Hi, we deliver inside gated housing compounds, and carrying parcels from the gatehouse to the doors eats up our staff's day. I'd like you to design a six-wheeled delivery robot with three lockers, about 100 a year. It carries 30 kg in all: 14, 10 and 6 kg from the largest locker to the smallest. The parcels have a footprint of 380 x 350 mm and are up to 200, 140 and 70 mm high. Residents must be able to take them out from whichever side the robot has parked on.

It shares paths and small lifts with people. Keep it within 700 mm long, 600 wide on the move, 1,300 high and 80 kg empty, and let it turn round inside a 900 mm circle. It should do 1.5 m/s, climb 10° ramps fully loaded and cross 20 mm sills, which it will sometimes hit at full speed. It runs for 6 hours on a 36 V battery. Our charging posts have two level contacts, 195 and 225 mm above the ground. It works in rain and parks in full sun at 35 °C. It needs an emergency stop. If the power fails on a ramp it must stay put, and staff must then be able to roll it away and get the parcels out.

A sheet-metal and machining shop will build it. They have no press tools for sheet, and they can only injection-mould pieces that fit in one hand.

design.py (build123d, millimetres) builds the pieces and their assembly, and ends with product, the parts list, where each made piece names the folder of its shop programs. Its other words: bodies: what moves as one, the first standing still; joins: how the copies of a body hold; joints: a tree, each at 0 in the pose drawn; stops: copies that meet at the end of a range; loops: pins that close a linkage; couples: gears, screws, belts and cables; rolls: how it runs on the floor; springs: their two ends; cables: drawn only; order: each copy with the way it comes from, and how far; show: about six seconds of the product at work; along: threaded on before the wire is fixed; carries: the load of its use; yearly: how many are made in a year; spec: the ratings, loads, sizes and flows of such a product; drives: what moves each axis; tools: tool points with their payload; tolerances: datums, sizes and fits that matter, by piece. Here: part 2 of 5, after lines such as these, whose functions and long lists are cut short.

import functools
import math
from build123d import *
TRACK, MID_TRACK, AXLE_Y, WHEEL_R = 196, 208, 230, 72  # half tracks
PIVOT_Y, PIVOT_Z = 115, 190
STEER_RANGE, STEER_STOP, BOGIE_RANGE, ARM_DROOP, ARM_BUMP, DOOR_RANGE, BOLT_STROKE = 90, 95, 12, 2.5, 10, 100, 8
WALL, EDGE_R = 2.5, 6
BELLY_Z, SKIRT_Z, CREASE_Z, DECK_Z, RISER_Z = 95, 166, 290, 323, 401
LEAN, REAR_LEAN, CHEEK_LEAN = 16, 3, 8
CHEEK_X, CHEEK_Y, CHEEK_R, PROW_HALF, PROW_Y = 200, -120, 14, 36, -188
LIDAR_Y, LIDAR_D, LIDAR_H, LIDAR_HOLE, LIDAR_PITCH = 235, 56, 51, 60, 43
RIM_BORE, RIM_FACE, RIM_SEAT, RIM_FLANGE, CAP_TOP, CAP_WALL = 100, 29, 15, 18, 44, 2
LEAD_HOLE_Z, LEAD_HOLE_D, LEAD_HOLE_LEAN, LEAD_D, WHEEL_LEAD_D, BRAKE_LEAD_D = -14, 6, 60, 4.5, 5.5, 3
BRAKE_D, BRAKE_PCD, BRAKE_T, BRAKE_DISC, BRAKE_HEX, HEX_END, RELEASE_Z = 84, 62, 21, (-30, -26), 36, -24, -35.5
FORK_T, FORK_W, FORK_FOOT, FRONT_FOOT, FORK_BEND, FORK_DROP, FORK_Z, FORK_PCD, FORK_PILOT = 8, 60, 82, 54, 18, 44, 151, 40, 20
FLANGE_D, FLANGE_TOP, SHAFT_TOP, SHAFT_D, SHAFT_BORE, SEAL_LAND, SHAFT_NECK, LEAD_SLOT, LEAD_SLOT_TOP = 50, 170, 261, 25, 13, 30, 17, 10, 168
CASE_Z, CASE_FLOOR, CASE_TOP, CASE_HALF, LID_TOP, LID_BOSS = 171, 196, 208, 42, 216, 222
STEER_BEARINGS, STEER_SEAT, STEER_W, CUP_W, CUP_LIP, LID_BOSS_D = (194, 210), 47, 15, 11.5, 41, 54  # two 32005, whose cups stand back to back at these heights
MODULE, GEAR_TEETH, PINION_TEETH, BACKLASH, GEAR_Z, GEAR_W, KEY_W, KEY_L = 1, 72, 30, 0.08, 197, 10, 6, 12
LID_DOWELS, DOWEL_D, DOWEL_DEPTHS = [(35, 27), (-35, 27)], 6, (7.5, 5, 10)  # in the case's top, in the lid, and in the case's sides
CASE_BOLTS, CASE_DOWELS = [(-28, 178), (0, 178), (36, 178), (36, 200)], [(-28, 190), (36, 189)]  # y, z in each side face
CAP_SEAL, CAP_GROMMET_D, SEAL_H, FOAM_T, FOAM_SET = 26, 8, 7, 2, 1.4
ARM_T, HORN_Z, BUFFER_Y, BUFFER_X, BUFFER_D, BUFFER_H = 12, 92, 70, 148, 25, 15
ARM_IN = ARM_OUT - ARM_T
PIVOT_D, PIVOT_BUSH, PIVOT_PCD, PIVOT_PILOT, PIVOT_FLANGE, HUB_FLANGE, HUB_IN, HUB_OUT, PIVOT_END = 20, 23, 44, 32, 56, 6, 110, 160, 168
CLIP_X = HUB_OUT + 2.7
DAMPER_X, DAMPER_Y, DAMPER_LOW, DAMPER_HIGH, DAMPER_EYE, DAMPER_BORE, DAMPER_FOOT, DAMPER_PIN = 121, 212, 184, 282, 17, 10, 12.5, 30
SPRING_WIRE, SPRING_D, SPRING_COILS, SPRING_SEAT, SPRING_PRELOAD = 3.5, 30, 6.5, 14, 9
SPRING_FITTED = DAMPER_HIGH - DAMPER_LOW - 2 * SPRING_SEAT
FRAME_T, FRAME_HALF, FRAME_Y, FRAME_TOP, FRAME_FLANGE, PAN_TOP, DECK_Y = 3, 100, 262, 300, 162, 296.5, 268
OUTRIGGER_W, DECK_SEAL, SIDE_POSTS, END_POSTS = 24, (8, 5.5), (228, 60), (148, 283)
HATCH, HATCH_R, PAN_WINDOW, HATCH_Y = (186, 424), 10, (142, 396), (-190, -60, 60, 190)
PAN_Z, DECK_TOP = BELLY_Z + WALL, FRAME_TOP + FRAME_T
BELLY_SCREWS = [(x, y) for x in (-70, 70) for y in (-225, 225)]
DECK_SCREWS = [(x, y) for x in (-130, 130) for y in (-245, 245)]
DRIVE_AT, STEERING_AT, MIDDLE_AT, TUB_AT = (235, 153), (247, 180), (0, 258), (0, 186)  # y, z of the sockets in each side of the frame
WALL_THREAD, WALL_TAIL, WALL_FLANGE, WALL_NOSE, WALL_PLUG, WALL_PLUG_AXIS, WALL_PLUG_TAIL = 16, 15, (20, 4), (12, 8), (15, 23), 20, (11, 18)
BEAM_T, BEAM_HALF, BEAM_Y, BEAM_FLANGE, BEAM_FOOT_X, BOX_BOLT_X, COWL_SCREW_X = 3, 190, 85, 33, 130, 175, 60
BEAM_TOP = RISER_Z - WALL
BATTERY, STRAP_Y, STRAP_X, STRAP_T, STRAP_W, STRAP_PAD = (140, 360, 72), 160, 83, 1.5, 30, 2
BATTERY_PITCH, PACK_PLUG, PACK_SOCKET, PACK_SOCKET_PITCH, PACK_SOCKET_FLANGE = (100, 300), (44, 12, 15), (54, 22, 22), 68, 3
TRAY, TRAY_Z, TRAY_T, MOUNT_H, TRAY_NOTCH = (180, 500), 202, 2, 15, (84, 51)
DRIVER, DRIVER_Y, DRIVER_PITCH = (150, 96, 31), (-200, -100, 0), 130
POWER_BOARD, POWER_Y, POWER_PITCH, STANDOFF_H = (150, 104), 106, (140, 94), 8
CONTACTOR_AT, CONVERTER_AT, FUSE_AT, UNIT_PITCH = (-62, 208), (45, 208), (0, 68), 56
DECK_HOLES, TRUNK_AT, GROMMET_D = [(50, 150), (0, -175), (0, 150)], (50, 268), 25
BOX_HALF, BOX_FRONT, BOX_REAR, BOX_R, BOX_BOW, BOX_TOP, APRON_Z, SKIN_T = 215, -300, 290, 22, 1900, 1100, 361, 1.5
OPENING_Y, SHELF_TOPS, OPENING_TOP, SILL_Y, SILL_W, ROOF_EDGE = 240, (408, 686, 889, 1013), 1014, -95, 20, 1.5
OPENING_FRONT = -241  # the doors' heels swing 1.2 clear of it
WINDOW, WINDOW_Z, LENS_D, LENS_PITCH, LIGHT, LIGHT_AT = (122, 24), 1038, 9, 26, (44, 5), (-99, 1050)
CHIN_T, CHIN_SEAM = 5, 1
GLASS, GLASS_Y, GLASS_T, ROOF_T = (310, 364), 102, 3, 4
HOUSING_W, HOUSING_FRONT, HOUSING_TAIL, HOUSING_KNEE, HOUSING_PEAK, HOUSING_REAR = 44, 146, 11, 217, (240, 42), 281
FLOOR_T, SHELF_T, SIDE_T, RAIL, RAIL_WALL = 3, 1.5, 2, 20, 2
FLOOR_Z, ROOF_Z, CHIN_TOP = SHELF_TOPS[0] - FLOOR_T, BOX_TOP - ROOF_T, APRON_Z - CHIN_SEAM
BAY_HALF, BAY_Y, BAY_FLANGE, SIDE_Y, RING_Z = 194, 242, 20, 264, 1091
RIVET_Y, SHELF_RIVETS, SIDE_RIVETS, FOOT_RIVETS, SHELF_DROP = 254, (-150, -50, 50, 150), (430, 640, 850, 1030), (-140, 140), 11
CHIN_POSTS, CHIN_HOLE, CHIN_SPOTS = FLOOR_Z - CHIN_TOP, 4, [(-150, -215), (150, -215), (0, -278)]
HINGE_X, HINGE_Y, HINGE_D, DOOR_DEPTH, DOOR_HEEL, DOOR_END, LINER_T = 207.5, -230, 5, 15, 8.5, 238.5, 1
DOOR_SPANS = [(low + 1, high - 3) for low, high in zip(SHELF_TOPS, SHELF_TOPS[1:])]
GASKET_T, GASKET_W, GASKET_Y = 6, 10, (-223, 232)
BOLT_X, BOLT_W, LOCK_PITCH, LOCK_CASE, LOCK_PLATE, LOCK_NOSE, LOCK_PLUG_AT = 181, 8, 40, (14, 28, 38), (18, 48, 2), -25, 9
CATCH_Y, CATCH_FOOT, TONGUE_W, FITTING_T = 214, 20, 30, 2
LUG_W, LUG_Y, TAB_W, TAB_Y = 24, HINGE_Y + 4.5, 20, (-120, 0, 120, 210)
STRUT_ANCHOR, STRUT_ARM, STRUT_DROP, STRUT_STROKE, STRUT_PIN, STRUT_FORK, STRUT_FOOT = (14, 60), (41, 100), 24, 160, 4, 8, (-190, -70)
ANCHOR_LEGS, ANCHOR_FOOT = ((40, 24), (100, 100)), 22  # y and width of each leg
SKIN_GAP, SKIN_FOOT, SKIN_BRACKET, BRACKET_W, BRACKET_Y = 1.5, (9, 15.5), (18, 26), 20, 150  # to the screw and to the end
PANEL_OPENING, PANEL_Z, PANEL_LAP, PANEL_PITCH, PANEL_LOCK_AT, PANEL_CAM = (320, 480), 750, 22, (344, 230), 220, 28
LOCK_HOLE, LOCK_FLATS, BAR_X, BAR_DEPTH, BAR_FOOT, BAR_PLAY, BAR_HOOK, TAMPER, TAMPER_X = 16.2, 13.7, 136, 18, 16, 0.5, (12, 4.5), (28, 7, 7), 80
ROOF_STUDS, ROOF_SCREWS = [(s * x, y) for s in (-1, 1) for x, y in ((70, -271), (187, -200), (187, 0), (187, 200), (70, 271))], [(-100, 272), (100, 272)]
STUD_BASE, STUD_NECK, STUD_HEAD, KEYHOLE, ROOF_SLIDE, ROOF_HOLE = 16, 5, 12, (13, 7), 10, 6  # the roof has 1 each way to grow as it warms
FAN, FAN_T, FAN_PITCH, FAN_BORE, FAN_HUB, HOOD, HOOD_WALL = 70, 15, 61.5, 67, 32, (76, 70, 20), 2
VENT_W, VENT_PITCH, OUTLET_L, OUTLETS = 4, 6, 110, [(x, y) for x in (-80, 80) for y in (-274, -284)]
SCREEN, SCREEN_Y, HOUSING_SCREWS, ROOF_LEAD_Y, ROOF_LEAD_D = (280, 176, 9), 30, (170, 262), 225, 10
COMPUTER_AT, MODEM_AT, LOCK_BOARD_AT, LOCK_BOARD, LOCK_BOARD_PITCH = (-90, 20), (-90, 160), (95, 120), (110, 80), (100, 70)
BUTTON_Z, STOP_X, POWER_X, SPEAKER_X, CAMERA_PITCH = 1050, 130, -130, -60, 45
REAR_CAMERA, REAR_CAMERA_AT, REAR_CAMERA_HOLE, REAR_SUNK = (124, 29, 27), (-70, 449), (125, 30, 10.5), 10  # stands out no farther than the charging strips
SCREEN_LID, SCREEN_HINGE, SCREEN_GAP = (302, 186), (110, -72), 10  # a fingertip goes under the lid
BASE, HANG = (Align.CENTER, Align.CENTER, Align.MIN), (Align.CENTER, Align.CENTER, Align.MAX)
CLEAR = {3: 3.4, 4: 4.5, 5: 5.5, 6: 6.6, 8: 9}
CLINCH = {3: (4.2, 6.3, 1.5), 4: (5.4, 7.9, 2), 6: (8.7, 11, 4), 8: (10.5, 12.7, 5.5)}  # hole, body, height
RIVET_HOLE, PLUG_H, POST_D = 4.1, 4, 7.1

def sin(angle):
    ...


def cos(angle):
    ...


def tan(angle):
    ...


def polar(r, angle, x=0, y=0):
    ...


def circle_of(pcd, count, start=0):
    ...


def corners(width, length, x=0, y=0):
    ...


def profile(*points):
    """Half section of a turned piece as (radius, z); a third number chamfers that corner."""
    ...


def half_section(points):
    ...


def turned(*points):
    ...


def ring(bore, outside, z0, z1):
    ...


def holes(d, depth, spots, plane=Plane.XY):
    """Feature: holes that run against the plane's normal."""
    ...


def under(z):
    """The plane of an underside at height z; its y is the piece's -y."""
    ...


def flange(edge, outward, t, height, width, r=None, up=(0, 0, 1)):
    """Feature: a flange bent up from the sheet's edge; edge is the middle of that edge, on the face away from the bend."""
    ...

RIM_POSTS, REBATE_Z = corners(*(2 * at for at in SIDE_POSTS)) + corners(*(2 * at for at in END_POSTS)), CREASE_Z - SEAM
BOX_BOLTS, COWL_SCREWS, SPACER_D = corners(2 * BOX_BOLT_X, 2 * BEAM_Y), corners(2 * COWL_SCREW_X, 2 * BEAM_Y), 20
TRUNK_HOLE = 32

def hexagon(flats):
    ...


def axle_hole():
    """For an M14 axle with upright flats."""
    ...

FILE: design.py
# Suspension; an arm lies flat, with its pivot at the origin, x along the robot and y up
HUB_SCREWS, FLANGE_SCREWS = circle_of(PIVOT_PCD, 4, 45), circle_of(PIVOT_PCD, 3, 90)
MID_AXLE_AT, DAMPER_AT = (PIVOT_Y, WHEEL_R - PIVOT_Z), (DAMPER_Y - PIVOT_Y, DAMPER_LOW - PIVOT_Z)
BRAKE_SCREWS = [(x + MID_AXLE_AT[0], y + MID_AXLE_AT[1]) for x, y in circle_of(BRAKE_PCD, 2)]


def on_arm(spots, end):
    """Places in a gear case's side, as they lie on the arm at that end."""
    return [(end * (AXLE_Y - PIVOT_Y - y), z - PIVOT_Z) for y, z in spots]


def horn(back, forward):
    """Top of an arm: each slope lies level under its buffer at the end of the travel."""
    slope = lambda angle, x: (x * cos(angle) + HORN_Z * sin(angle), HORN_Z * cos(angle) - x * sin(angle))
    return [slope(back, BUFFER_Y + 14), polar(HORN_Z / cos((back + forward) / 2), 90 + (forward - back) / 2), slope(-forward, -BUFFER_Y - 14)]


def arm(outline, windows, end):
    with BuildSketch() as sketch:
        Polygon(*outline, align=None)
        fillet(sketch.vertices(), 5)
        for window in windows:
            with BuildSketch(mode=Mode.SUBTRACT) as opening:
                Polygon(*window, align=None)
                fillet(opening.vertices(), 6)
        Circle(PIVOT_PILOT / 2, mode=Mode.SUBTRACT)
        for d, spots in ((CLEAR[5], HUB_SCREWS), (CLEAR[6], on_arm(CASE_BOLTS, end)), (DOWEL_D, on_arm(CASE_DOWELS, end))):
            with Locations(*spots):
                Circle(d / 2, mode=Mode.SUBTRACT)
    return sketch.sketch


ARM_LOW, ARM_HIGH, ARM_NOSE = CASE_Z - PIVOT_Z - 4, CASE_TOP - PIVOT_Z + 2, AXLE_Y - PIVOT_Y + 38
BOGIE_BACK = [(MID_AXLE_AT[0] + 8, MID_AXLE_AT[1] + 50), (62, 8)]  # the middle wheel's lead is tied to this edge


def make_bogie():
    x, y = MID_AXLE_AT
    outline = [(-ARM_NOSE, ARM_LOW), (-42, ARM_LOW), (-14, -36), (x - 52, y + 22), (x - 30, y - 26), (x + 32, y - 26), (x + 45, y), *BOGIE_BACK,
               *horn(BOGIE_RANGE, BOGIE_RANGE), (-80, ARM_HIGH + 12), (-105, ARM_HIGH), (-ARM_NOSE, ARM_HIGH - 10)]
    windows = [[(-76, 62), (-54, 32), (50, 32), (76, 62), (0, 78)], [(30, -30), (48, -14), (92, -70), (74, -82)]]
    with BuildPart() as bogie:
        extrude(arm(outline, windows, -1), ARM_T)
        extrude(Pos(x, y) * axle_hole(), ARM_T, mode=Mode.SUBTRACT)
        holes(CLEAR[4], ARM_T, BRAKE_SCREWS, Plane.XY.offset(ARM_T))
    return bogie.part


def make_rear_arm():
    outline = [(-30, -24), (0, -36), (42, ARM_LOW), (ARM_NOSE, ARM_LOW), (ARM_NOSE, ARM_HIGH - 10), (105, ARM_HIGH), (80, ARM_HIGH + 12), *horn(ARM_BUMP, ARM_DROOP), (-42, 16)]
    with BuildPart() as piece:
        extrude(arm(outline, [[(-62, 75), (-35, 32), (54, 32), (74, 65), (0, 78)]], 1), ARM_T)
        holes(6, ARM_T, [DAMPER_AT], Plane.XY.offset(ARM_T))
    return piece.part


PIVOT_HUB = profile((PIVOT_BUSH / 2, HUB_IN, 0.5), (PIVOT_PILOT / 2, HUB_IN, 0.5), (PIVOT_PILOT / 2, ARM_IN - HUB_FLANGE), (PIVOT_FLANGE / 2, ARM_IN - HUB_FLANGE, 0.5), (PIVOT_FLANGE / 2, ARM_IN, 0.5),
                    (PIVOT_PILOT / 2 - 0.02, ARM_IN), (PIVOT_PILOT / 2 - 0.02, HUB_OUT, 0.5), (PIVOT_BUSH / 2, HUB_OUT, 0.5))
FLANGE_PILOT, FLANGE_OUT = 28, FRAME_HALF + 8
SHAFT_FLANGE = profile((PIVOT_D / 2, FRAME_HALF - FRAME_T, 0.5), (FLANGE_PILOT / 2 - 0.1, FRAME_HALF - FRAME_T, 0.5), (FLANGE_PILOT / 2 - 0.1, FRAME_HALF), (PIVOT_FLANGE / 2, FRAME_HALF, 0.3),
                       (PIVOT_FLANGE / 2, FLANGE_OUT, 0.5), (PIVOT_D / 2, FLANGE_OUT, 0.5))
SHAFT_LOCK = Plane((*polar(PIVOT_FLANGE / 2, 30), FRAME_HALF + 4), z_dir=polar(1, 30))
CLIP_GROOVE, PIVOT_R = (19, CLIP_X, CLIP_X + 1.3), PIVOT_D / 2 - 0.01  # DIN 471, 20 x 1.2
SHAFT_END = [(PIVOT_R, CLIP_GROOVE[1]), (CLIP_GROOVE[0] / 2, CLIP_GROOVE[1]), (CLIP_GROOVE[0] / 2, CLIP_GROOVE[2]), (PIVOT_R, CLIP_GROOVE[2]), (PIVOT_R, PIVOT_END, 1), (0, PIVOT_END)]
CROSS_SHAFT = profile(*[(r, -z, *rest) for r, z, *rest in SHAFT_END[::-1]], *SHAFT_END)
DAMPER_PIVOT = profile((CLEAR[6] / 2, 0), (10, 0, 0.3), (10, DAMPER_FOOT, 0.3), (DAMPER_BORE / 2 - 0.02, DAMPER_FOOT), (DAMPER_BORE / 2 - 0.02, DAMPER_PIN, 0.3), (CLEAR[6] / 2, DAMPER_PIN))


def make_damper_pivot():
    """Its screw clamps the wide foot down, so the damper's load doesn't bend the thread."""
    return turned(*DAMPER_PIVOT)


def make_pivot_hub():
    with BuildPart() as hub:
        revolve(half_section(PIVOT_HUB), Axis.Z)
        holes(5, HUB_FLANGE, HUB_SCREWS, Plane.XY.offset(ARM_IN))
    return hub.part


def make_shaft_flange():
    with BuildPart() as piece:
        revolve(half_section(SHAFT_FLANGE), Axis.Z)
        holes(5, FLANGE_OUT - FRAME_HALF, FLANGE_SCREWS, Plane.XY.offset(FLANGE_OUT))
        holes(4, PIVOT_FLANGE / 2 - 8, [(0, 0)], SHAFT_LOCK)
    return piece.part


def make_cross_shaft():
    return turned(*CROSS_SHAFT)


def make_rear_spring():
    return ring(SPRING_D - 2 * SPRING_WIRE, SPRING_D, 0, SPRING_FITTED)


# Frame
def cut(d, spots):
    """Sketch feature: round holes."""
    with Locations(*spots):
        Circle(d / 2, mode=Mode.SUBTRACT)


STRAP_STUDS, BEAM_FEET, BATTERY_SCREWS = corners(2 * STRAP_X, 2 * STRAP_Y), corners(2 * BEAM_FOOT_X, 2 * BEAM_Y), corners(*BATTERY_PITCH)
SOCKET_STUDS = [(-PACK_SOCKET_PITCH / 2, 0), (PACK_SOCKET_PITCH / 2, 0)]
BUFFERS = [(s * BUFFER_X, e * PIVOT_Y + k * BUFFER_Y) for e in (-1, 1) for s in (1, -1) for k in (-1, 1)]
LIDAR_SCREWS = [spot for e in (-1, 1) for spot in corners(LIDAR_PITCH, LIDAR_PITCH, 0, e * LIDAR_Y)]
HATCH_SCREWS, STRAP_ROOM = [(s * STRAP_X, y) for s in (1, -1) for y in HATCH_Y], BATTERY[2] - FRAME_T + STRAP_PAD
DRIVE_HOLES, STEERING_HOLES = [[(e * y, z) for e in (-1, 1)] for y, z in (DRIVE_AT, STEERING_AT)]


def make_frame_pan():
    width, end = 2 * (FRAME_HALF - FRAME_T), FRAME_Y - 2 * FRAME_T - 1
    with BuildPart() as pan:
        with BuildSketch():
            Rectangle(width, 2 * end)
            RectangleRounded(*PAN_WINDOW, 4, mode=Mode.SUBTRACT)
            cut(CLINCH[4][0], BELLY_SCREWS + HATCH_SCREWS)
            cut(4, STRAP_STUDS)
        extrude(amount=FRAME_T)
        for e in (1, -1):
            flange((0, e * end, 0), (0, e, 0), FRAME_T, PAN_TOP - PAN_Z, width, FRAME_T + 1)
    return pan.part


def make_frame_side():
    """Lies flat: x along the robot, y its height, z outboard."""
    knee, web = FRAME_TOP - 2 * FRAME_T - 1, FRAME_HALF - FRAME_T
    top = Plane((0, FRAME_TOP, -web), x_dir=(0, 0, 1), z_dir=(0, 1, 0))
    with BuildPart() as side:
        with BuildSketch():
            with Locations((0, PAN_Z)):
                Rectangle(2 * FRAME_Y, knee - PAN_Z, align=(Align.CENTER, Align.MIN))
            with Locations((-PIVOT_Y, PIVOT_Z), (PIVOT_Y, PIVOT_Z)):
                Circle(FLANGE_PILOT / 2, mode=Mode.SUBTRACT)
                cut(CLEAR[5], FLANGE_SCREWS)
            cut(WALL_THREAD + 0.2, [*DRIVE_HOLES, *STEERING_HOLES, MIDDLE_AT, TUB_AT])
            cut(CLINCH[6][0], [(-DAMPER_Y, DAMPER_HIGH), (DAMPER_Y, DAMPER_HIGH)])
        extrude(amount=FRAME_T)
        flange((0, knee, 0), (0, 1, 0), FRAME_T, FRAME_FLANGE - web, 2 * FRAME_Y, FRAME_T + 1)
        for size, spots in ((6, BUFFERS), (6, DECK_SCREWS), (8, BEAM_FEET)):
            holes(CLINCH[size][0], FRAME_T, [spot for spot in spots if spot[0] > 0], top)
    return side.part


def make_battery_hatch():
    """Lies flush in the belly and comes down with the battery on it, which unplugs itself. It laps the pan without a gasket, and so drains the bay."""
    with BuildPart() as hatch:
        with BuildSketch():
            RectangleRounded(*HATCH, HATCH_R)
            cut(CLEAR[4], HATCH_SCREWS + BATTERY_SCREWS)
        extrude(amount=WALL)
    return hatch.part


def make_deck():
    """Closes the bay; its eight outriggers carry the tub's rim, and take a knock on the skirt."""
    with BuildPart() as deck:
        with BuildSketch():
            RectangleRounded(2 * FRAME_FLANGE, 2 * DECK_Y, 2)
            with GridLocations(0, 2 * SIDE_POSTS[1], 1, 2):
                SlotCenterToCenter(2 * SIDE_POSTS[0], OUTRIGGER_W)
            with GridLocations(2 * END_POSTS[0], 0, 2, 1):
                RectangleRounded(OUTRIGGER_W, 2 * END_POSTS[1] + 18, 6)
            for d, spots in ((13, BUFFERS), (CLEAR[6], DECK_SCREWS), (CLEAR[8], BEAM_FEET), (CLEAR[3], LIDAR_SCREWS), (GROMMET_D, DECK_HOLES), (POST_D, RIM_POSTS)):
                cut(d, spots)
        extrude(amount=FRAME_T)
    return deck.part


def make_deck_seal():
    with BuildPart() as seal:
        Box(2 * (FRAME_HALF - FRAME_T), *DECK_SEAL, align=HANG)
    return seal.part


BEAM_WEB = BEAM_Y - 18


def make_riser_beam():
    """A channel that lies on its web: x across the robot, y up from the deck, z toward the nearer end."""
    height, bend = BEAM_TOP - DECK_TOP, 2 * BEAM_T
    top = Plane((0, height, BEAM_Y - BEAM_WEB), x_dir=(1, 0, 0), z_dir=(0, 1, 0))
    with BuildPart() as beam:
        with BuildSketch(), Locations((0, height / 2)):
            Rectangle(2 * BEAM_HALF, height - 2 * bend)
            with GridLocations(88, 0, 4, 1):
                RectangleRounded(60, 50, 15, mode=Mode.SUBTRACT)
        extrude(amount=BEAM_T)
        flange((0, bend, 0), (0, -1, 0), BEAM_T, BEAM_FLANGE, 2 * BEAM_HALF)
        flange((0, height - bend, 0), (0, 1, 0), BEAM_T, BEAM_FLANGE, 2 * BEAM_HALF)
        for d, x, depth in ((CLINCH[8][0], BOX_BOLT_X, BEAM_T), (CLINCH[4][0], COWL_SCREW_X, BEAM_T), (14, BEAM_FOOT_X, BEAM_T), (CLEAR[8], BEAM_FOOT_X, height)):
            holes(d, depth, [(-x, 0), (x, 0)], top)
    return beam.part


def plug_window():
    with BuildSketch() as sketch:
        RectangleRounded(PACK_PLUG[0] + 4, PACK_PLUG[1] + 4, 3)
    return sketch.sketch


def make_battery_strap():
    height, leg, bend = STRAP_ROOM + STRAP_T, BATTERY[0] / 2 + 0.5 + STRAP_T, 2 * STRAP_T
    with BuildPart() as strap:
        with Locations((0, 0, height)):
            Box(2 * (leg - bend), STRAP_W, STRAP_T, align=HANG)
        for s in (1, -1):
            flange((s * (leg - bend), 0, height), (s, 0, 0), STRAP_T, height - bend, STRAP_W, up=(0, 0, -1))
            flange((s * (leg - STRAP_T), 0, bend), (0, 0, -1), STRAP_T, 23, STRAP_W, up=(s, 0, 0))
        holes(CLEAR[4], STRAP_T, [(-STRAP_X, 0), (STRAP_X, 0)], Plane.XY.offset(STRAP_T))
        extrude(plug_window(), height, mode=Mode.SUBTRACT)
        holes(4, STRAP_T, SOCKET_STUDS, Plane.XY.offset(height))
    return strap.part


def make_strap_pad():
    with BuildPart() as pad:
        with BuildSketch():
            RectangleRounded(BATTERY[0] - 10, STRAP_W - 4, 2)
            add(plug_window(), mode=Mode.SUBTRACT)
        extrude(amount=STRAP_PAD + 1)
    return pad.part


def pair(at, pitch, along_x=False):
    return [(at[0] + k * pitch / 2 * along_x, at[1] + k * pitch / 2 * (not along_x)) for k in (-1, 1)]


DRIVER_SCREWS = [spot for y in DRIVER_Y for spot in pair((0, y), DRIVER_PITCH, True)]
UNIT_SCREWS, FUSE_SCREWS = [spot for at in (CONTACTOR_AT, CONVERTER_AT) for spot in pair(at, UNIT_PITCH)], pair(FUSE_AT, UNIT_PITCH, True)
POWER_POSTS = corners(*POWER_PITCH, 0, POWER_Y)


def make_tray():
    """The main fuse hangs under it, and the power board's fuses face down through its window: all lie open when the battery is out."""
    with BuildPart() as tray:
        with BuildSketch():
            RectangleRounded(*TRAY, 8)
            with Locations((0, POWER_Y)):
                RectangleRounded(100, 60, 10, mode=Mode.SUBTRACT)
            with Locations((0, TRAY_NOTCH[1])), GridLocations(TRAY[0], 0, 2, 1):  # for the leads from the tub
                SlotOverall(TRAY[0] - 2 * TRAY_NOTCH[0] + 16, 16, mode=Mode.SUBTRACT)
            cut(CLEAR[4], STRAP_STUDS + DRIVER_SCREWS + UNIT_SCREWS + FUSE_SCREWS)
            cut(CLINCH[3][0], POWER_POSTS)
        extrude(amount=TRAY_T)
    return tray.part


BOX_SPACER = profile((CLEAR[8] / 2, 0), (SPACER_D / 2, 0, 0.3), (SPACER_D / 2, FLOOR_Z - BEAM_TOP, 0.3), (CLEAR[8] / 2, FLOOR_Z - BEAM_TOP))


def make_box_spacer():
    return turned(*BOX_SPACER)


# Box
SKIN_FLAT = 4  # straight between the bow and each corner


def box_plan(inset=0):
    """The bow runs over a short straight into each front corner."""
    r, bow, x = BOX_R - inset, BOX_BOW - inset, BOX_HALF - BOX_R
    turn = math.degrees(math.asin((x - SKIN_FLAT) / (BOX_BOW - BOX_R)))
    bow_end = Vector(polar(bow, turn - 90, 0, BOX_FRONT + BOX_BOW))
    corner = bow_end + Vector(polar(SKIN_FLAT / cos(turn), turn))
    centre, rear = corner - Vector(polar(r, turn - 90)), BOX_REAR - BOX_R
    across = lambda p: Vector(-p.X, p.Y)
    with BuildSketch() as sketch:
        with BuildLine():
            ThreePointArc(across(bow_end), (0, BOX_FRONT + inset), bow_end)
            Line((-x, rear + r), (x, rear + r))
            for side in (lambda p: p, across):
                Line(side(bow_end), side(corner))
                ThreePointArc(side(corner), side(centre + Vector(polar(r, -45))), side(centre + Vector(r, 0)))
                Line(side(centre + Vector(r, 0)), side(Vector(x + r, rear)))
                ThreePointArc(*(side(Vector(polar(r, a, x, rear))) for a in (0, 45, 90)))
        make_face()
    return sketch.sketch


FRONT = Plane((0, BOX_FRONT, WINDOW_Z), x_dir=(1, 0, 0), z_dir=(0, -1, 0))
REAR = Plane((0, BOX_REAR, BUTTON_Z), x_dir=(-1, 0, 0), z_dir=(0, 1, 0))
PANEL = REAR.shift_origin((0, BOX_REAR, PANEL_Z))
REAR_EYE = REAR.shift_origin((REAR_CAMERA_AT[0], BOX_REAR, REAR_CAMERA_AT[1]))
PANEL_SCREWS = [(s * PANEL_PITCH[0] / 2, k * PANEL_PITCH[1]) for s in (-1, 1) for k in (-1, 0, 1)]
FAN_STUDS = corners(FAN_PITCH, FAN_PITCH)
SPEAKER_HOLES = [(x - SPEAKER_X, y) for x, y in [(0, 0), *circle_of(14, 6), *circle_of(26, 6, 30)]]


def make_box_skin():
    apron = lambda z: (CHEEK_Y - 1.5 + (z - DECK_Z) * tan(CHEEK_LEAN), z)
    with BuildPart() as skin:
        with BuildSketch(Plane.XY.offset(APRON_Z)):
            add(box_plan())
            add(box_plan(SKIN_T), mode=Mode.SUBTRACT)
            Rectangle(0.3, 400, align=(Align.CENTER, Align.MIN), mode=Mode.SUBTRACT)  # welded seam
        extrude(amount=ROOF_Z - APRON_Z)
        with BuildSketch(Plane.YZ) as side:
            Polygon(apron(DECK_Z), (400, DECK_Z), (400, RISER_Z + 0.5), apron(RISER_Z + 0.5), align=None)
            fillet(side.vertices().sort_by_distance(apron(RISER_Z))[0], CHEEK_R)
            with Locations((OPENING_FRONT, SHELF_TOPS[0])):
                RectangleRounded(OPENING_Y - OPENING_FRONT, OPENING_TOP - SHELF_TOPS[0], 0.8, align=Align.MIN)
            with Locations((SILL_Y, RISER_Z)):
                Rectangle(OPENING_Y - SILL_Y, 10, align=Align.MIN)
            with Locations(LIGHT_AT):
                SlotOverall(*LIGHT)
        extrude(amount=300, both=True, mode=Mode.SUBTRACT)
        with BuildSketch(FRONT):
            RectangleRounded(*WINDOW, 4)
        extrude(amount=-5, mode=Mode.SUBTRACT)
        with BuildSketch(PANEL):
            RectangleRounded(*PANEL_OPENING, 12)
            with Locations(*PANEL_SCREWS):
                Circle(CLINCH[4][0] / 2)
        extrude(amount=-3, mode=Mode.SUBTRACT)
        with BuildSketch(REAR_EYE):
            RectangleRounded(*REAR_CAMERA_HOLE)
        extrude(amount=-3, mode=Mode.SUBTRACT)
        holes(22.3, 3, [(-STOP_X, 0)], REAR)  # 22 mm panel standard
        holes(16.2, 3, [(-POWER_X, 0)], REAR)
        holes(3, 3, SPEAKER_HOLES, REAR)
        with BuildSketch(REAR):  # the fan's grille
            for y in (VENT_PITCH * (k - 4.5) for k in range(10)):
                with Locations((0, y)):
                    SlotOverall(round(math.sqrt((FAN_BORE - 2) ** 2 - 4 * y**2)), VENT_W)
        extrude(amount=-3, mode=Mode.SUBTRACT)
        holes(4, 3, FAN_STUDS, REAR)
    return skin.part


def make_fan_hood():
    """Bonded over the grille; air comes in from below, and rain stays out."""
    with BuildPart() as hood:
        Box(*HOOD, align=BASE)
        chamfer(hood.edges().filter_by(Axis.X).group_by(Axis.Z)[-1].sort_by(Axis.Y)[-1], HOOD[2] / 2)
        offset(amount=-HOOD_WALL, openings=[hood.faces().sort_by(axis)[0] for axis in (Axis.Y, Axis.Z)])
    return hood.part


def skin_angle(screw, reach):
    """Spot-welded inside the skin, which is x = 0."""
    with BuildPart() as angle:
        with BuildSketch():
            with Locations((-2 * SKIN_T, 0)):
                Rectangle(reach - 2 * SKIN_T, BRACKET_W, align=(Align.MAX, Align.CENTER))
            cut(CLINCH[4][0], [(-screw, 0)])
        extrude(amount=SKIN_T)
        flange((-2 * SKIN_T, 0, 0), (1, 0, 0), SKIN_T, 30, BRACKET_W)
    return angle.part


def make_skin_foot():
    return skin_angle(*SKIN_FOOT)


def make_skin_bracket():
    return skin_angle(*SKIN_BRACKET)


def make_sill():
    with BuildPart() as sill:
        with Locations((0, SILL_Y + 1)):
            Box(SILL_W, OPENING_Y - SILL_Y - 2, FLOOR_T, align=(Align.CENTER, Align.MIN, Align.MIN))
    return sill.part


def panel_outline(inset):
    with BuildSketch() as sketch:
        RectangleRounded(*(size + 2 * (PANEL_LAP - inset) for size in PANEL_OPENING), 12)
        cut(CLEAR[4], PANEL_SCREWS)
    return sketch.sketch


def lock_hole(play=0):
    """Its flats keep the cam lock's body from turning."""
    with BuildSketch() as sketch:
        Circle((LOCK_HOLE - play) / 2)
        Rectangle(LOCK_FLATS - play, 20, mode=Mode.INTERSECT)
    return sketch.sketch


def make_rear_panel():
    """Locked by a key; behind it lie the knobs that open the lockers by hand, the screws that lock the roof, and the trunk's coupling."""
    with BuildPart() as panel:
        extrude(panel_outline(0), SKIN_T)
        extrude(Pos(0, PANEL_LOCK_AT) * lock_hole(), SKIN_T, mode=Mode.SUBTRACT)
    return panel.part


def make_panel_bar():
    """Spot-welded to the panel's back, which is y = 0; x runs up. It fills the opening's height and hooks behind its lower edge, so the locked panel stays in without its screws."""
    t, length, (hook, back) = FITTING_T, PANEL_OPENING[1] - 2 * BAR_PLAY, BAR_HOOK
    with BuildPart() as bar:
        with BuildSketch():
            with Locations((0, 2 * t)):
                Rectangle(length, BAR_DEPTH - 2 * t, align=(Align.CENTER, Align.MIN))
            with Locations((-length / 2 - hook, back)):
                RectangleRounded(2 * hook, BAR_DEPTH - back, 3, align=Align.MIN)
        extrude(amount=t)
        flange((0, 2 * t, 0), (0, -1, 0), t, BAR_FOOT, length)
    return bar.part


def make_panel_gasket():
    with BuildPart() as gasket:
        with BuildSketch():
            add(panel_outline(1))
            RectangleRounded(*PANEL_OPENING, 12, mode=Mode.SUBTRACT)
        extrude(amount=FOAM_T)
    return gasket.part


def outlets():
    """Sketch feature: where the top bay's air leaves, behind the skin's front."""
    with Locations(*OUTLETS):
        SlotOverall(OUTLET_L, VENT_W, mode=Mode.SUBTRACT)


def make_chin_plate():
    """Its edge is the lip under the box's front; the seam above it drains the room behind the skin."""
    with BuildPart() as chin:
        with BuildSketch():
            add(box_plan())
            back = (CHIN_TOP - CHIN_T - DECK_Z) * tan(CHEEK_LEAN) - 3
            side = [(PROW_HALF, PROW_Y + back), (CHEEK_X, CHEEK_Y + back), (300, CHEEK_Y + back), (300, 400)]
            Polygon(*side, *[(-x, y) for x, y in side[::-1]], align=None, mode=Mode.SUBTRACT)
            cut(CHIN_HOLE, CHIN_SPOTS)
            outlets()
        extrude(amount=CHIN_T)
    return chin.part


FEET = [(x, e * RIVET_Y) for e in (-1, 1) for x in FOOT_RIVETS]
RAIL_RIVETS = corners(2 * BOX_BOLT_X, 2 * 205)

HINGES = [(HINGE_X, HINGE_Y), (-HINGE_X, HINGE_Y)]
FOOT_SCREWS, BRACKET_SCREWS = corners(2 * (BOX_HALF - SKIN_T - SKIN_FOOT[0]), 2 * RIVET_Y), corners(2 * (BOX_HALF - SKIN_T - SKIN_BRACKET[0]), 2 * BRACKET_Y)


def skin_holes(screws):
    """Sketch feature: the front pair are close slots, which set the skin's edge to the hinges within 0.1."""
    cut(CLEAR[5], [(x, y) for x, y in screws if y > 0])
    with Locations(*[(x, y) for x, y in screws if y < 0]):
        SlotOverall(CLEAR[5] + 0.5, 4.2, mode=Mode.SUBTRACT)


def make_box_floor():
    with BuildPart() as floor:
        with BuildSketch():
            add(box_plan(SKIN_T + SKIN_GAP))
            with Locations((0, SILL_Y + 1)):
                Rectangle(2 * BOX_HALF, OPENING_Y - SILL_Y - 2, align=(Align.CENTER, Align.MIN))
            for d, spots in ((CLEAR[8], BOX_BOLTS), (RIVET_HOLE, FEET + RAIL_RIVETS), (CLEAR[3], CHIN_SPOTS), (HINGE_D + 0.2, HINGES), (GROMMET_D, [TRUNK_AT])):
                cut(d, spots)
            skin_holes(FOOT_SCREWS)
            outlets()
        extrude(amount=FLOOR_T)
    return floor.part


RAIL_Y, RAIL_BOLTS, RAIL_ACCESS = BAY_Y - 1, [(0, -BEAM_Y), (0, BEAM_Y)], 15
RAIL_HOLES = [(0, y) for x, y in RAIL_RIVETS if x > 0]


def make_floor_rail():
    with BuildPart() as rail:
        with BuildSketch(Plane.XZ):
            Rectangle(RAIL, RAIL)
            Rectangle(RAIL - 2 * RAIL_WALL, RAIL - 2 * RAIL_WALL, mode=Mode.SUBTRACT)
        extrude(amount=RAIL_Y, both=True)
        holes(RAIL_ACCESS, 4, RAIL_BOLTS, Plane.XY.offset(RAIL / 2))
        holes(CLEAR[8], 4, RAIL_BOLTS, under(-RAIL / 2))
        holes(RIVET_HOLE, 4, RAIL_HOLES, under(-RAIL / 2))
    return rail.part


LOCK_Z = [(low + high) / 2 for low, high in DOOR_SPANS]
BULKHEAD_WINDOW = (330, 44, 1050)


def bulkhead(locks):
    """Lies flat: x across the robot, y its height, z away from the bays."""
    t, bend, low = SHELF_T, 2 * SHELF_T, SHELF_TOPS[0]
    middle, height, width = (low + RING_Z) / 2, RING_Z - low - 2 * bend, 2 * (BAY_HALF - bend)
    with BuildPart() as piece:
        with BuildSketch():
            with Locations((0, middle)):
                Rectangle(width, height)
            with Locations((0, BULKHEAD_WINDOW[2])):
                RectangleRounded(*BULKHEAD_WINDOW[:2], 10, mode=Mode.SUBTRACT)
            cut(RIVET_HOLE, [(x, z - SHELF_DROP) for x in SHELF_RIVETS for z in SHELF_TOPS[1:]])
            for at in [(s * BOLT_X, z) for s in (1, -1) for z in LOCK_Z if locks]:
                with Locations(at):
                    RectangleRounded(LOCK_CASE[0] + 1, LOCK_CASE[1] + 1, 0.8, mode=Mode.SUBTRACT)
                cut(CLINCH[3][0], pair(at, LOCK_PITCH))
        extrude(amount=t)
        for s in (1, -1):
            flange((s * width / 2, middle, 0), (s, 0, 0), t, BAY_FLANGE, height - 4)
            flange((0, middle + s * height / 2, 0), (0, s, 0), t, BAY_FLANGE, width - 4)
        holes(RIVET_HOLE, 2 * BAY_HALF, [(BAY_Y - RIVET_Y, z) for z in SIDE_RIVETS], Plane((BAY_HALF, 0, 0), x_dir=(0, 0, -1), z_dir=(1, 0, 0)))
        for d, z in ((RIVET_HOLE, low + t), (CLINCH[4][0], RING_Z)):
            holes(d, t, [(x, BAY_Y - RIVET_Y) for x in FOOT_RIVETS], Plane((0, z, 0), x_dir=(1, 0, 0), z_dir=(0, 1, 0)))
        if locks:
            holes(TRUNK_HOLE + 2, 2 * t, [(-TRUNK_AT[0], TRUNK_AT[1] - BAY_Y)], Plane((0, low, 0), x_dir=(1, 0, 0), z_dir=(0, -1, 0)))
    return piece.part


def make_front_bulkhead():
    return bulkhead(False)


def make_rear_bulkhead():
    return bulkhead(True)


TOP_UNIT_SCREWS = [*pair(COMPUTER_AT, 90), *pair(MODEM_AT, UNIT_PITCH)]
LOCK_POSTS = corners(*LOCK_BOARD_PITCH, *LOCK_BOARD_AT)


def shelf(fittings):
    """Its top is z = 0; its tabs lie in the side frames, and two lugs reach through them and carry the hinge rods."""
    t, end = SHELF_T, BAY_Y - 2 * SHELF_T
    with BuildPart() as piece:
        with BuildSketch():
            Rectangle(2 * BAY_HALF - 0.3, 2 * end)
            with Locations((0, LUG_Y)):
                RectangleRounded(2 * HINGE_X + 11, LUG_W, 4)
            with Locations(*[(0, y) for y in TAB_Y]):
                Rectangle(2 * (BAY_HALF + SIDE_T), TAB_W)
            cut(HINGE_D + 0.2, HINGES)
            for d, spots in fittings:
                cut(d, spots)
        extrude(amount=-t)
        for e in (1, -1):
            flange((0, e * end, 0), (0, e, 0), t, SHELF_DROP + 8, 2 * BAY_HALF - 50, up=(0, 0, -1))
        holes(RIVET_HOLE, 2 * BAY_Y, [(x, -SHELF_DROP) for x in SHELF_RIVETS], Plane.XZ.offset(BAY_Y))
    return piece.part


def make_shelf():
    return shelf([])


def make_top_shelf():
    return shelf([(CLEAR[4], TOP_UNIT_SCREWS), (CLINCH[3][0], LOCK_POSTS)])


def door_windows():
    """The three openings that the doors close."""
    with BuildSketch() as sketch:
        for low, high in DOOR_SPANS:
            low = max(low + 3 + GASKET_W, SHELF_TOPS[0] + RAIL)
            with Locations((GASKET_Y[0] + GASKET_W, low)):
                RectangleRounded(GASKET_Y[1] - GASKET_Y[0] - 2 * GASKET_W, high - 3 - GASKET_W - low, 8, align=Align.MIN)
    return sketch.sketch


def make_side_frame():
    """Unbroken behind the doors' seams, so neither a blade nor rain gets past it."""
    with BuildPart() as frame:
        with BuildSketch():
            with Locations((0, SHELF_TOPS[0])):
                RectangleRounded(2 * SIDE_Y, SIDE_RIVETS[-1] + 10 - SHELF_TOPS[0], 3, align=(Align.CENTER, Align.MIN))
            add(door_windows(), mode=Mode.SUBTRACT)
            for y, width in ((LUG_Y, LUG_W), *((y, TAB_W) for y in TAB_Y)):
                with Locations(*[(y, z - SHELF_T / 2) for z in SHELF_TOPS[1:]]):
                    Rectangle(width + 0.8, SHELF_T + 0.6, mode=Mode.SUBTRACT)
            cut(RIVET_HOLE, [(e * RIVET_Y, z) for e in (-1, 1) for z in SIDE_RIVETS])
        extrude(amount=SIDE_T)
    return frame.part


def make_door_gasket():
    """Soft semi-closed EPDM foam, 3 kPa when squeezed by a third."""
    with BuildPart() as gasket:
        with BuildSketch():
            with Locations((GASKET_Y[0], DOOR_SPANS[0][0] + 3)):
                RectangleRounded(GASKET_Y[1] - GASKET_Y[0], DOOR_SPANS[-1][1] - DOOR_SPANS[0][0] - 6, 6, align=Align.MIN)
            add(door_windows(), mode=Mode.SUBTRACT)
            with Locations(*[(LUG_Y, z - SHELF_T / 2) for z in SHELF_TOPS[1:3]]):
                RectangleRounded(LUG_W + 2, 4, 1.5, mode=Mode.SUBTRACT)
        extrude(amount=GASKET_T)
    return gasket.part


DOOR_HEIGHTS, BUSH_D = [high - low for low, high in DOOR_SPANS], 7
STRUT_Z = [z - STRUT_DROP for z in SHELF_TOPS[1:]]
STRUT_EYE = Vector(HINGE_X - STRUT_ARM[0], HINGE_Y + STRUT_ARM[1])
STRUT_SHUT, STRUT_OPEN = [Vector(HINGES[0]) + (STRUT_EYE - HINGES[0]).rotate(Axis.Z, -angle) - STRUT_ANCHOR for angle in (0, DOOR_RANGE)]
STRUT_OUT = STRUT_OPEN.length - STRUT_SHUT.length


def door(height):
    """Lies on its outer face: x along the robot, y from its middle, z inward. Turned over, it fits the other side."""
    t, bend, heel = SKIN_T, 2 * SKIN_T, HINGE_Y - DOOR_HEEL
    length = DOOR_END - bend - heel
    with BuildPart() as piece:
        with Locations((heel, 0)):
            Box(length, height - 2 * bend, t, align=(Align.MIN, Align.CENTER, Align.MIN))
        for s in (1, -1):
            flange((heel + length / 2, s * (height / 2 - bend), 0), (0, s, 0), t, DOOR_DEPTH, length - 2)
        flange((DOOR_END - bend, 0, 0), (1, 0, 0), t, DOOR_DEPTH, height - 2 * bend - 2)
        holes(BUSH_D, height, [(HINGE_Y, BOX_HALF - HINGE_X)], Plane.XZ.offset(height / 2))
    return piece.part


def liner(height):
    """Slotted for the catch, and for the strut's lug at both ends, so that it fits either side."""
    t, inside, start, end = LINER_T, height - 2 * SKIN_T - 0.2, GASKET_Y[0] - 1, GASKET_Y[1] + 1.5
    with BuildPart() as piece:
        with Locations(((start + end) / 2, 0, DOOR_DEPTH)):
            Box(end - start, inside - 4 * t, t, align=HANG)
        for s in (1, -1):
            flange(((start + end) / 2, s * (inside / 2 - 2 * t), DOOR_DEPTH), (0, s, 0), t, 10.5, end - start, up=(0, 0, -1))
        with BuildSketch(Plane.XY.offset(DOOR_DEPTH)):
            with Locations((CATCH_Y + FITTING_T / 2, 0)):
                Rectangle(FITTING_T + 1, TONGUE_W + 1)
            with Locations((sum(STRUT_FOOT) / 2, 0)), GridLocations(0, height - 2 * (DOOR_SPANS[0][1] - STRUT_Z[0]), 1, 2):
                Rectangle(STRUT_FOOT[1] - STRUT_FOOT[0] + 1, FITTING_T + 1)
        extrude(amount=-t, mode=Mode.SUBTRACT)
    return piece.part


def make_door_catch():
    """Spot-welded into a door; its tongue meets the bolt inside the gasket's loop."""
    t, eye = FITTING_T, BOX_HALF - BOLT_X - SKIN_T
    with BuildPart() as catch:
        with Locations((2 * t, 0)):
            Box(CATCH_FOOT - 2 * t, TONGUE_W, t, align=(Align.MIN, Align.CENTER, Align.MIN))
        flange((2 * t, 0, 0), (-1, 0, 0), t, eye + 10, TONGUE_W)
        fillet(catch.edges().filter_by(Axis.X).group_by(Axis.Z)[-1], 3)
        with BuildSketch(Plane.YZ), Locations((0, eye - 0.3)):
            RectangleRounded(BOLT_W + 3, BOLT_W + 1, 0.8)
        extrude(amount=t, mode=Mode.SUBTRACT)
    return catch.part


def make_strut_lug():
    """Spot-welded into a door, whose outside is y = 0; x runs along the robot."""
    t, (front, rear), x, y = FITTING_T, STRUT_FOOT, STRUT_EYE.Y, BOX_HALF - STRUT_EYE.X
    root = SKIN_T + 2 * t
    with BuildPart() as lug:
        with BuildSketch() as plate:
            Polygon((front, root), (rear, root), (rear, root + 6), (x + 6, y + 7), (x - 6, y + 7), (front, root + 6), align=None)
            fillet(plate.vertices().group_by(Axis.Y)[-1], 6)
            cut(STRUT_PIN + 0.2, [(x, y)])
        extrude(amount=t)
        flange(((front + rear) / 2, root, 0), (0, -1, 0), t, 16, rear - front)
    return lug.part


def make_strut_anchor():
    """A hat that is spot-welded under a shelf; the struts of both doors pull on it between its two legs."""
    t, (x, y), ((front, narrow), (rear, wide)) = FITTING_T, STRUT_ANCHOR, ANCHOR_LEGS
    knee = STRUT_DROP - SHELF_T - 1.5 * t
    with BuildPart() as anchor:
        with BuildSketch():
            side = [(narrow / 2, front), (wide / 2, rear - 2 * t), (wide / 2, rear)]
            Polygon(*side, *[(-x, y) for x, y in side[::-1]], align=None)
            cut(STRUT_PIN + 0.2, [(-x, y), (x, y)])
        extrude(amount=t)
        for e, (edge, width) in zip((-1, 1), ANCHOR_LEGS):
            flange((0, edge, 0), (0, e, 0), t, knee, width)
            flange((0, edge + e * t, knee), (0, 0, 1), t, ANCHOR_FOOT, width, up=(0, e, 0))
    return anchor.part


def make_lower_door():
    return door(DOOR_HEIGHTS[0])


def make_middle_door():
    return door(DOOR_HEIGHTS[1])


def make_upper_door():
    return door(DOOR_HEIGHTS[2])


def make_lower_liner():
    return liner(DOOR_HEIGHTS[0])


def make_middle_liner():
    return liner(DOOR_HEIGHTS[1])


def make_upper_liner():
    return liner(DOOR_HEIGHTS[2])


ROD_L, ROD_HEAD, ROD_POINT = SHELF_TOPS[-1] - FLOOR_Z + 3.5, (8, 1.5), 1.5


def make_hinge_rod():
    with BuildPart() as rod:
        Cylinder(HINGE_D / 2, ROD_L, align=BASE)
        chamfer(rod.edges().sort_by(Axis.Z)[0], ROD_POINT)
        with Locations((0, 0, ROD_L)):
            Cylinder(ROD_HEAD[0] / 2, ROD_HEAD[1], align=HANG)
    return rod.part


RING_T, RING_WINDOW, ROOF_GASKET_T = 2, (330, 464), 4.5


def make_roof_frame():
    with BuildPart() as frame:
        with BuildSketch():
            add(box_plan(SKIN_T + SKIN_GAP))
            RectangleRounded(*RING_WINDOW, 20, mode=Mode.SUBTRACT)
            cut(CLEAR[4], FEET)
            skin_holes(BRACKET_SCREWS)
            cut(CLINCH[4][0], ROOF_SCREWS)
            cut(KEYHOLE[0], [(x + ROOF_SLIDE, y) for x, y in ROOF_STUDS])
            with Locations(*[(x + ROOF_SLIDE / 2, y) for x, y in ROOF_STUDS]):
                SlotCenterToCenter(ROOF_SLIDE, KEYHOLE[1], mode=Mode.SUBTRACT)
        extrude(amount=RING_T)
    return frame.part


NECK_TOP, NECK_LOW = RING_Z + RING_T - ROOF_Z, RING_Z - 0.2 - ROOF_Z
ROOF_STUD = profile((0, 0), (STUD_BASE / 2, 0), (STUD_BASE / 2, NECK_TOP), (STUD_NECK / 2, NECK_TOP), (STUD_NECK / 2, NECK_LOW), (STUD_HEAD / 2, NECK_LOW), (STUD_HEAD / 2, NECK_LOW - 2, 0.8), (0, NECK_LOW - 2))


def make_roof_stud():
    """Bonded under the roof; it stands on the frame, and slides under the edge of a keyhole."""
    return turned(*ROOF_STUD)


def make_roof_gasket():
    """Lies against the skin, so that it closes the gap round the roof frame too."""
    with BuildPart() as gasket:
        with BuildSketch():
            add(box_plan(SKIN_T))
            add(box_plan(SKIN_T + 8.5), mode=Mode.SUBTRACT)
        extrude(amount=ROOF_GASKET_T)
    return gasket.part


def roof_holes():
    cut(CLEAR[3], [(0, y) for y in HOUSING_SCREWS])
    cut(ROOF_LEAD_D, [(0, ROOF_LEAD_Y)])


def make_roof():
    """No screw shows on it: the tips of two, turned up from behind the locked rear panel, keep it from sliding out of its keyholes."""
    with BuildPart() as roof:
        with BuildSketch():
            add(box_plan())
            with Locations((0, SCREEN_Y)):
                RectangleRounded(SCREEN[0] + 2, SCREEN[1] + 2, 2, mode=Mode.SUBTRACT)
            roof_holes()
            cut(ROOF_HOLE, ROOF_SCREWS)  # under the glass
        extrude(amount=ROOF_T)
        chamfer(roof.faces().sort_by(Axis.Z)[-1].outer_wire().edges(), ROOF_EDGE)
    return roof.part


def make_screen_glass():
    with BuildPart() as glass:
        with BuildSketch():
            with Locations((0, GLASS_Y)):
                RectangleRounded(*GLASS, 20)
            roof_holes()
        extrude(amount=GLASS_T)
    return glass.part


HOUSING_SLOPE = math.degrees(math.atan2(HOUSING_PEAK[1] - HOUSING_TAIL, HOUSING_PEAK[0] - HOUSING_KNEE))
LENS_AT = Plane((0, *polar(22, HOUSING_SLOPE, HOUSING_KNEE, HOUSING_TAIL)), x_dir=(1, 0, 0), z_dir=(0, -sin(HOUSING_SLOPE), cos(HOUSING_SLOPE)))
ROOF_WINDOW = (30, 20)


def make_roof_housing():
    outline = [(HOUSING_FRONT, 0), (HOUSING_REAR, 0), (HOUSING_REAR, 4), HOUSING_PEAK, (HOUSING_KNEE, HOUSING_TAIL), (HOUSING_FRONT + 8, HOUSING_TAIL - 2)]
    with BuildPart() as housing:
        with BuildSketch(Plane.YZ) as side:
            Polygon(*outline, align=None)
            fillet(side.vertices().sort_by_distance((HOUSING_KNEE, HOUSING_TAIL))[0], 10)
            fillet([side.vertices().sort_by_distance(p)[0] for p in (outline[2], outline[3], outline[5])], 4)
        extrude(amount=HOUSING_W / 2, both=True)
        fillet(housing.edges().filter_by(lambda e: abs(e.center().X) > HOUSING_W / 2 - 0.1 and e.center().Z > 0.1), 2)
        with BuildSketch(Plane.YZ):
            Polygon((HOUSING_KNEE - 30, 0), (HOUSING_REAR - 25, 0), (HOUSING_REAR - 25, 22), (HOUSING_PEAK[0] + 1, HOUSING_PEAK[1] - 6),
                    (HOUSING_KNEE + 3, HOUSING_TAIL - 2), (HOUSING_KNEE - 30, HOUSING_TAIL - 4), align=None)
        extrude(amount=HOUSING_W / 2 - 3, both=True, mode=Mode.SUBTRACT)
        with BuildSketch(LENS_AT):
            RectangleRounded(ROOF_WINDOW[0] + 0.6, ROOF_WINDOW[1] + 0.6, 3.3)
        extrude(amount=-2, mode=Mode.SUBTRACT)
        holes(14, 6, [(0, 0)], LENS_AT)
        holes(2.3, 7, [(0, -y) for y in HOUSING_SCREWS], under(0))
    return housing.part


def pane(size, r, t):
    with BuildPart() as piece:
        with BuildSketch():
            RectangleRounded(*size, r)
        extrude(amount=t)
    return piece.part


def make_roof_window():
    return pane(ROOF_WINDOW, 3, 2)


WINDOW_T, WINDOW_SET, LENSES = 2, 0.6, pair((0, 0), LENS_PITCH, True)


def make_camera_window():
    """Passes infrared only; two glass ports give the camera its daylight view."""
    with BuildPart() as window:
        add(pane((WINDOW[0] - 0.6, WINDOW[1] - 0.6), 3.7, WINDOW_T))
        holes(LENS_D + 0.1, WINDOW_T, LENSES, Plane.XY.offset(WINDOW_T))
    return window.part


CAMERA, CAMERA_BACK, CAMERA_PLUG_X, CAMERA_PLUG = (90, 25, 25), 32, 38, (16, 12)  # the window passes a moulded USB-C plug


def make_camera_mount():
    """Bonded behind the bowed front, whose outside is z = 0; the window lies on its ledge, and the camera slides in from above."""
    with BuildPart() as mount:
        with BuildSketch(Plane.XY.offset(-CAMERA_BACK - 3)):
            RectangleRounded(CAMERA[0] + 30, CAMERA[1] + 8, 4)
        extrude(amount=CAMERA_BACK - 3)
        with BuildSketch(Plane.XY.offset(-6)):
            RectangleRounded(WINDOW[0] + 20, WINDOW[1] + 18, 6)
        extrude(amount=6)
        with Locations((0, 0, -BOX_BOW)):
            Cylinder(BOX_BOW - SKIN_T - 0.2, 60, rotation=(90, 0, 0), mode=Mode.INTERSECT)
        with BuildSketch():
            RectangleRounded(*WINDOW, 4)
        extrude(amount=-WINDOW_T - WINDOW_SET, mode=Mode.SUBTRACT)
        with BuildSketch():
            RectangleRounded(CAMERA[0] + 10, WINDOW[1] - 6, 3)
        extrude(amount=-8, mode=Mode.SUBTRACT)
        with Locations((0, 5, -CAMERA_BACK)):
            Box(CAMERA[0] + 24, CAMERA[1] + 12, CAMERA_BACK - 6, align=BASE, mode=Mode.SUBTRACT)
        holes(CLEAR[3], 5, pair((0, 0), CAMERA_PITCH, True), under(-CAMERA_BACK - 4))
        with BuildSketch(Plane.XY.offset(-CAMERA_BACK)), Locations((CAMERA_PLUG_X, 0)):
            RectangleRounded(*CAMERA_PLUG, 2)
        extrude(amount=-5, mode=Mode.SUBTRACT)
    return mount.part


def make_rear_camera_mount():
    """Bonded behind the skin, whose outside is z = 0; shallow, so that it clears the rear bulkhead's flange as the skin comes down."""
    with BuildPart() as mount:
        with BuildSketch(Plane.XY.offset(-REAR_SUNK - 3)):
            RectangleRounded(REAR_CAMERA[0] + 24, REAR_CAMERA[1] + 20, 4)
        extrude(amount=REAR_SUNK + 3 - SKIN_T)
        with BuildSketch(Plane.XY.offset(-REAR_SUNK)):
            RectangleRounded(*REAR_CAMERA_HOLE)
        extrude(amount=REAR_SUNK, mode=Mode.SUBTRACT)
        holes(CLEAR[3], 5, pair((0, 0), CAMERA_PITCH, True), Plane.XY.offset(1 - REAR_SUNK))
        with BuildSketch(Plane.XY.offset(-REAR_SUNK)), Locations((CAMERA_PLUG_X, 0)):
            RectangleRounded(*CAMERA_PLUG, 2)
        extrude(amount=-5, mode=Mode.SUBTRACT)
    return mount.part


def make_screen_lid():
    """Shades the screen; as thick as the glass, so that it lies level on equal bumpers when it is opened onto the roof."""
    return pane(SCREEN_LID, 12, GLASS_T)


# Standard parts
HEADS = {"cap": {3: (5.5, 3), 4: (7, 4), 5: (8.5, 5), 6: (10, 6), 8: (13, 8)}, "button": {3: (5.7, 1.65), 4: (7.6, 2.2), 5: (9.5, 2.75), 6: (10.5, 3.3)}}


def shank(d, length):
    return [(0, -length), (d / 2, -length, 0.12 * d)]


def socket(d, top, depth):
    """Feature: a screw's hexagon socket."""
    with BuildSketch(Plane.XY.offset(top)) as key:
        RegularPolygon({3: 2, 4: 2.5, 5: 3, 6: 4, 8: 6}[d] / 2, 6, major_radius=False)
    extrude(key.sketch, -depth, mode=Mode.SUBTRACT)


@functools.cache
def make_screw(kind, d, length):
    """ISO 4762 (cap), ISO 7380 (button), ISO 10642 (sunk) or ISO 4026 (set)."""
    wide, high = HEADS.get(kind, {}).get(d, (2.24 * d, 0))
    head = {"cap": [(d / 2, 0), (wide / 2, 0), (wide / 2, high, 0.1 * d)], "button": [(d / 2, 0), (wide / 2, 0), (wide / 2, 0.2 * high), (0.4 * wide, 0.7 * high), (0.24 * wide, high)],
            "sunk": [(d / 2, -0.62 * d), (wide / 2, 0)], "set": [(d / 2, 0)]}[kind]
    with BuildPart() as screw:
        revolve(half_section(profile(*shank(d, length), *head, (0, high))), Axis.Z)
        socket(d, high, 0.4 * d)
    return screw.part


@functools.cache
def make_nut(d, flats, height):
    with BuildPart() as nut:
        with BuildSketch():
            RegularPolygon(flats / 2, 6, major_radius=False)
            Circle(d / 2, mode=Mode.SUBTRACT)
        extrude(amount=height)
    return nut.part


def make_hex_screw(d, length, flats, height):
    """ISO 4017."""
    with BuildPart() as screw:
        extrude(hexagon(flats), height)
        revolve(half_section(profile(*shank(d, length), (d / 2, 0), (0, 0))), Axis.Z)
    return screw.part


def make_pillar(d, flats, height, depth, stud=0):
    """Hexagon standoff, tapped at the top, and tapped or studded below."""
    with BuildPart() as pillar:
        with BuildSketch():
            RegularPolygon(flats / 2, 6, major_radius=False)
        extrude(amount=height)
        holes(d, depth, [(0, 0)], Plane.XY.offset(height))
        Cylinder(d / 2, stud, align=HANG) if stud else holes(d, depth, [(0, 0)], under(0))
    return pillar.part


@functools.cache
def make_clinch_nut(d):
    hole, body, height = CLINCH[d]
    shank_r = hole / 2 + 0.04 * (d == 8)
    return turned((d / 2, -0.9), (shank_r, -0.9), (shank_r, 0), (body / 2, 0), (body / 2, height), (d / 2, height))


@functools.cache
def make_rivet(grip):
    """Blind rivet 4, as set."""
    return turned((0, -grip - 3), (2, -grip - 3), (2.9, -grip - 1.4), (2.6, -grip), (2, -grip), (2, 0), (4, 0), (4, 0.5), (2, 1.3), (0, 1.3))


def make_bush(bore, outside, length, flange_d, flange_t):
    """The flange's underside is z = 0."""
    return turned((bore / 2 + 0.02, flange_t - length, 0.5), (outside / 2, flange_t - length, 0.3), (outside / 2, 0), (flange_d / 2, 0), (flange_d / 2, flange_t), (bore / 2 + 0.02, flange_t, 0.5))


def make_lip_seal(bore, outside):
    r, rim = bore / 2, outside / 2
    return turned((r, 0.5), (r + 1.5, 0), (rim, 0), (rim, 7, 0.5), (rim - 1.5, 7), (rim - 1.5, 1.5), (r + 2, 1.5), (r + 2, 6), (r + 0.6, 6), (r, 4.8), (r + 0.8, 2))


def make_grommet(panel):
    """Its skin is pierced for each lead, and closes round it."""
    r = GROMMET_D / 2
    return turned((0, 1), (r - 3, 1), (r - 3, -2), (r + 2.5, -2), (r + 2.5, 0), (r, 0), (r, panel), (r + 2.5, panel), (r + 2.5, panel + 2), (r - 3, panel + 2), (r - 3, 2), (0, 2))


def make_cap_grommet():
    """The lead's contacts go through it before they go into their housing."""
    r, bore = CAP_GROMMET_D / 2, 1.5
    return turned((bore, 1.5), (r + 1.5, 1.5), (r + 1.5, 0), (r, 0), (r, -CAP_WALL), (r + 0.7, -CAP_WALL), (r - 0.5, -CAP_WALL - 1.5), (bore, -CAP_WALL - 1.5))


def make_lead_bush():
    """Lines the hole for a brake's lead in the fork, whose back is z = 0."""
    r, bore = CLEAR[6] / 2 + 0.2, BRAKE_LEAD_D / 2
    return turned((bore, 0.5 - FORK_T), (r, 0.5 - FORK_T, 0.5), (r, 0), (5, 0), (5, 1.2), (bore, 1.2))


CLIP_ROOM = (LEAD_SLOT, WHEEL_LEAD_D + 0.5)


def make_lead_clip():
    r = CLEAR[5] / 2 - 0.05
    with BuildPart() as clip:
        with BuildSketch(Plane.XZ), Locations((0, CLIP_ROOM[1] / 2 + 1)):
            RectangleRounded(CLIP_ROOM[0] + 2, CLIP_ROOM[1] + 2, 2)
            RectangleRounded(*CLIP_ROOM, 1, mode=Mode.SUBTRACT)
        extrude(amount=4, both=True)
        revolve(half_section([(0, 0), (r, 0), (r, -FORK_T), (r + 0.4, -FORK_T), (r - 0.8, -FORK_T - 2.5), (0, -FORK_T - 2.5)]), Axis.Z)
    return clip.part


BACK_WAY, TIE_REACH, TIE_T, TIE_W = Vector(BOGIE_BACK[1]) - BOGIE_BACK[0], 25.15, 1.2, 4.8
TIE_AT = Plane(BACK_WAY / 2 + BOGIE_BACK[0] + (0, 0, ARM_T / 2), x_dir=(BACK_WAY.Y, -BACK_WAY.X), z_dir=BACK_WAY).location


def make_lead_tie():
    """Round the bogie's rear strut, whose edge is x = 0, and the lead on it."""
    half = [(-TIE_REACH, ARM_T / 2), (0.5, ARM_T / 2), (WHEEL_LEAD_D, WHEEL_LEAD_D / 2)]
    with BuildPart() as tie:
        with BuildSketch():
            loop = Polygon(*[(x, -y) for x, y in half], *half[::-1], align=None)
            offset(amount=TIE_T)
            with Locations((-TIE_REACH, 0)):
                Rectangle(5, 6, align=(Align.MAX, Align.CENTER))
            add(loop, mode=Mode.SUBTRACT)
        extrude(amount=TIE_W / 2, both=True)
    return tie.part


def make_hole_plug():
    r = CLINCH[6][0] / 2
    return turned((0, -1.5), (r, -1.5), (r + 0.8, 0), (r, 0), (r, FRAME_T), (r + 2, FRAME_T), (r + 2, FRAME_T + 1.2), (0, FRAME_T + 1.2))


def make_o_ring(bore, cord):
    with BuildPart() as o_ring:
        Torus((bore + cord) / 2, cord / 2)
    return o_ring.part


def raceway(z):
    """Radius of a taper roller bearing's cup, whose back is z = 0."""
    return 18.7 + z * tan(16)


def make_cup():
    return turned((raceway(0), 0), (STEER_SEAT / 2, 0, 0.6), (STEER_SEAT / 2, CUP_W), (raceway(CUP_W), CUP_W))


def make_cone():
    return turned((SHAFT_D / 2, 0), (15, 0), (15, 2), (raceway(2) - 0.05, 2), (raceway(12) - 0.05, 12), (18.5, 13), (18.5, STEER_W), (SHAFT_D / 2, STEER_W, 0.6))


def make_circlip():
    with BuildPart() as clip:
        with BuildSketch():
            Circle(12)
            with Locations((0, 11)):
                RectangleRounded(10, 6, 2)
            Circle(CLIP_GROOVE[0] / 2, mode=Mode.SUBTRACT)
            Rectangle(1.5, 20, align=(Align.CENTER, Align.MIN), mode=Mode.SUBTRACT)
            cut(2, [(-2.8, 11.7), (2.8, 11.7)])
        extrude(amount=1.2)
    return clip.part


def make_ring_nut():
    with BuildPart() as nut:
        revolve(half_section(profile((SHAFT_D / 2, 0), (16, 0), (19, 2), (19, 9), (SHAFT_D / 2, 9))), Axis.Z)
        with PolarLocations(19, 4):
            Box(4, 5, 20, mode=Mode.SUBTRACT)
    return nut.part


def make_key():
    with BuildPart() as key:
        with BuildSketch():
            SlotOverall(KEY_L, KEY_W)
        extrude(amount=KEY_W)
    return key.part
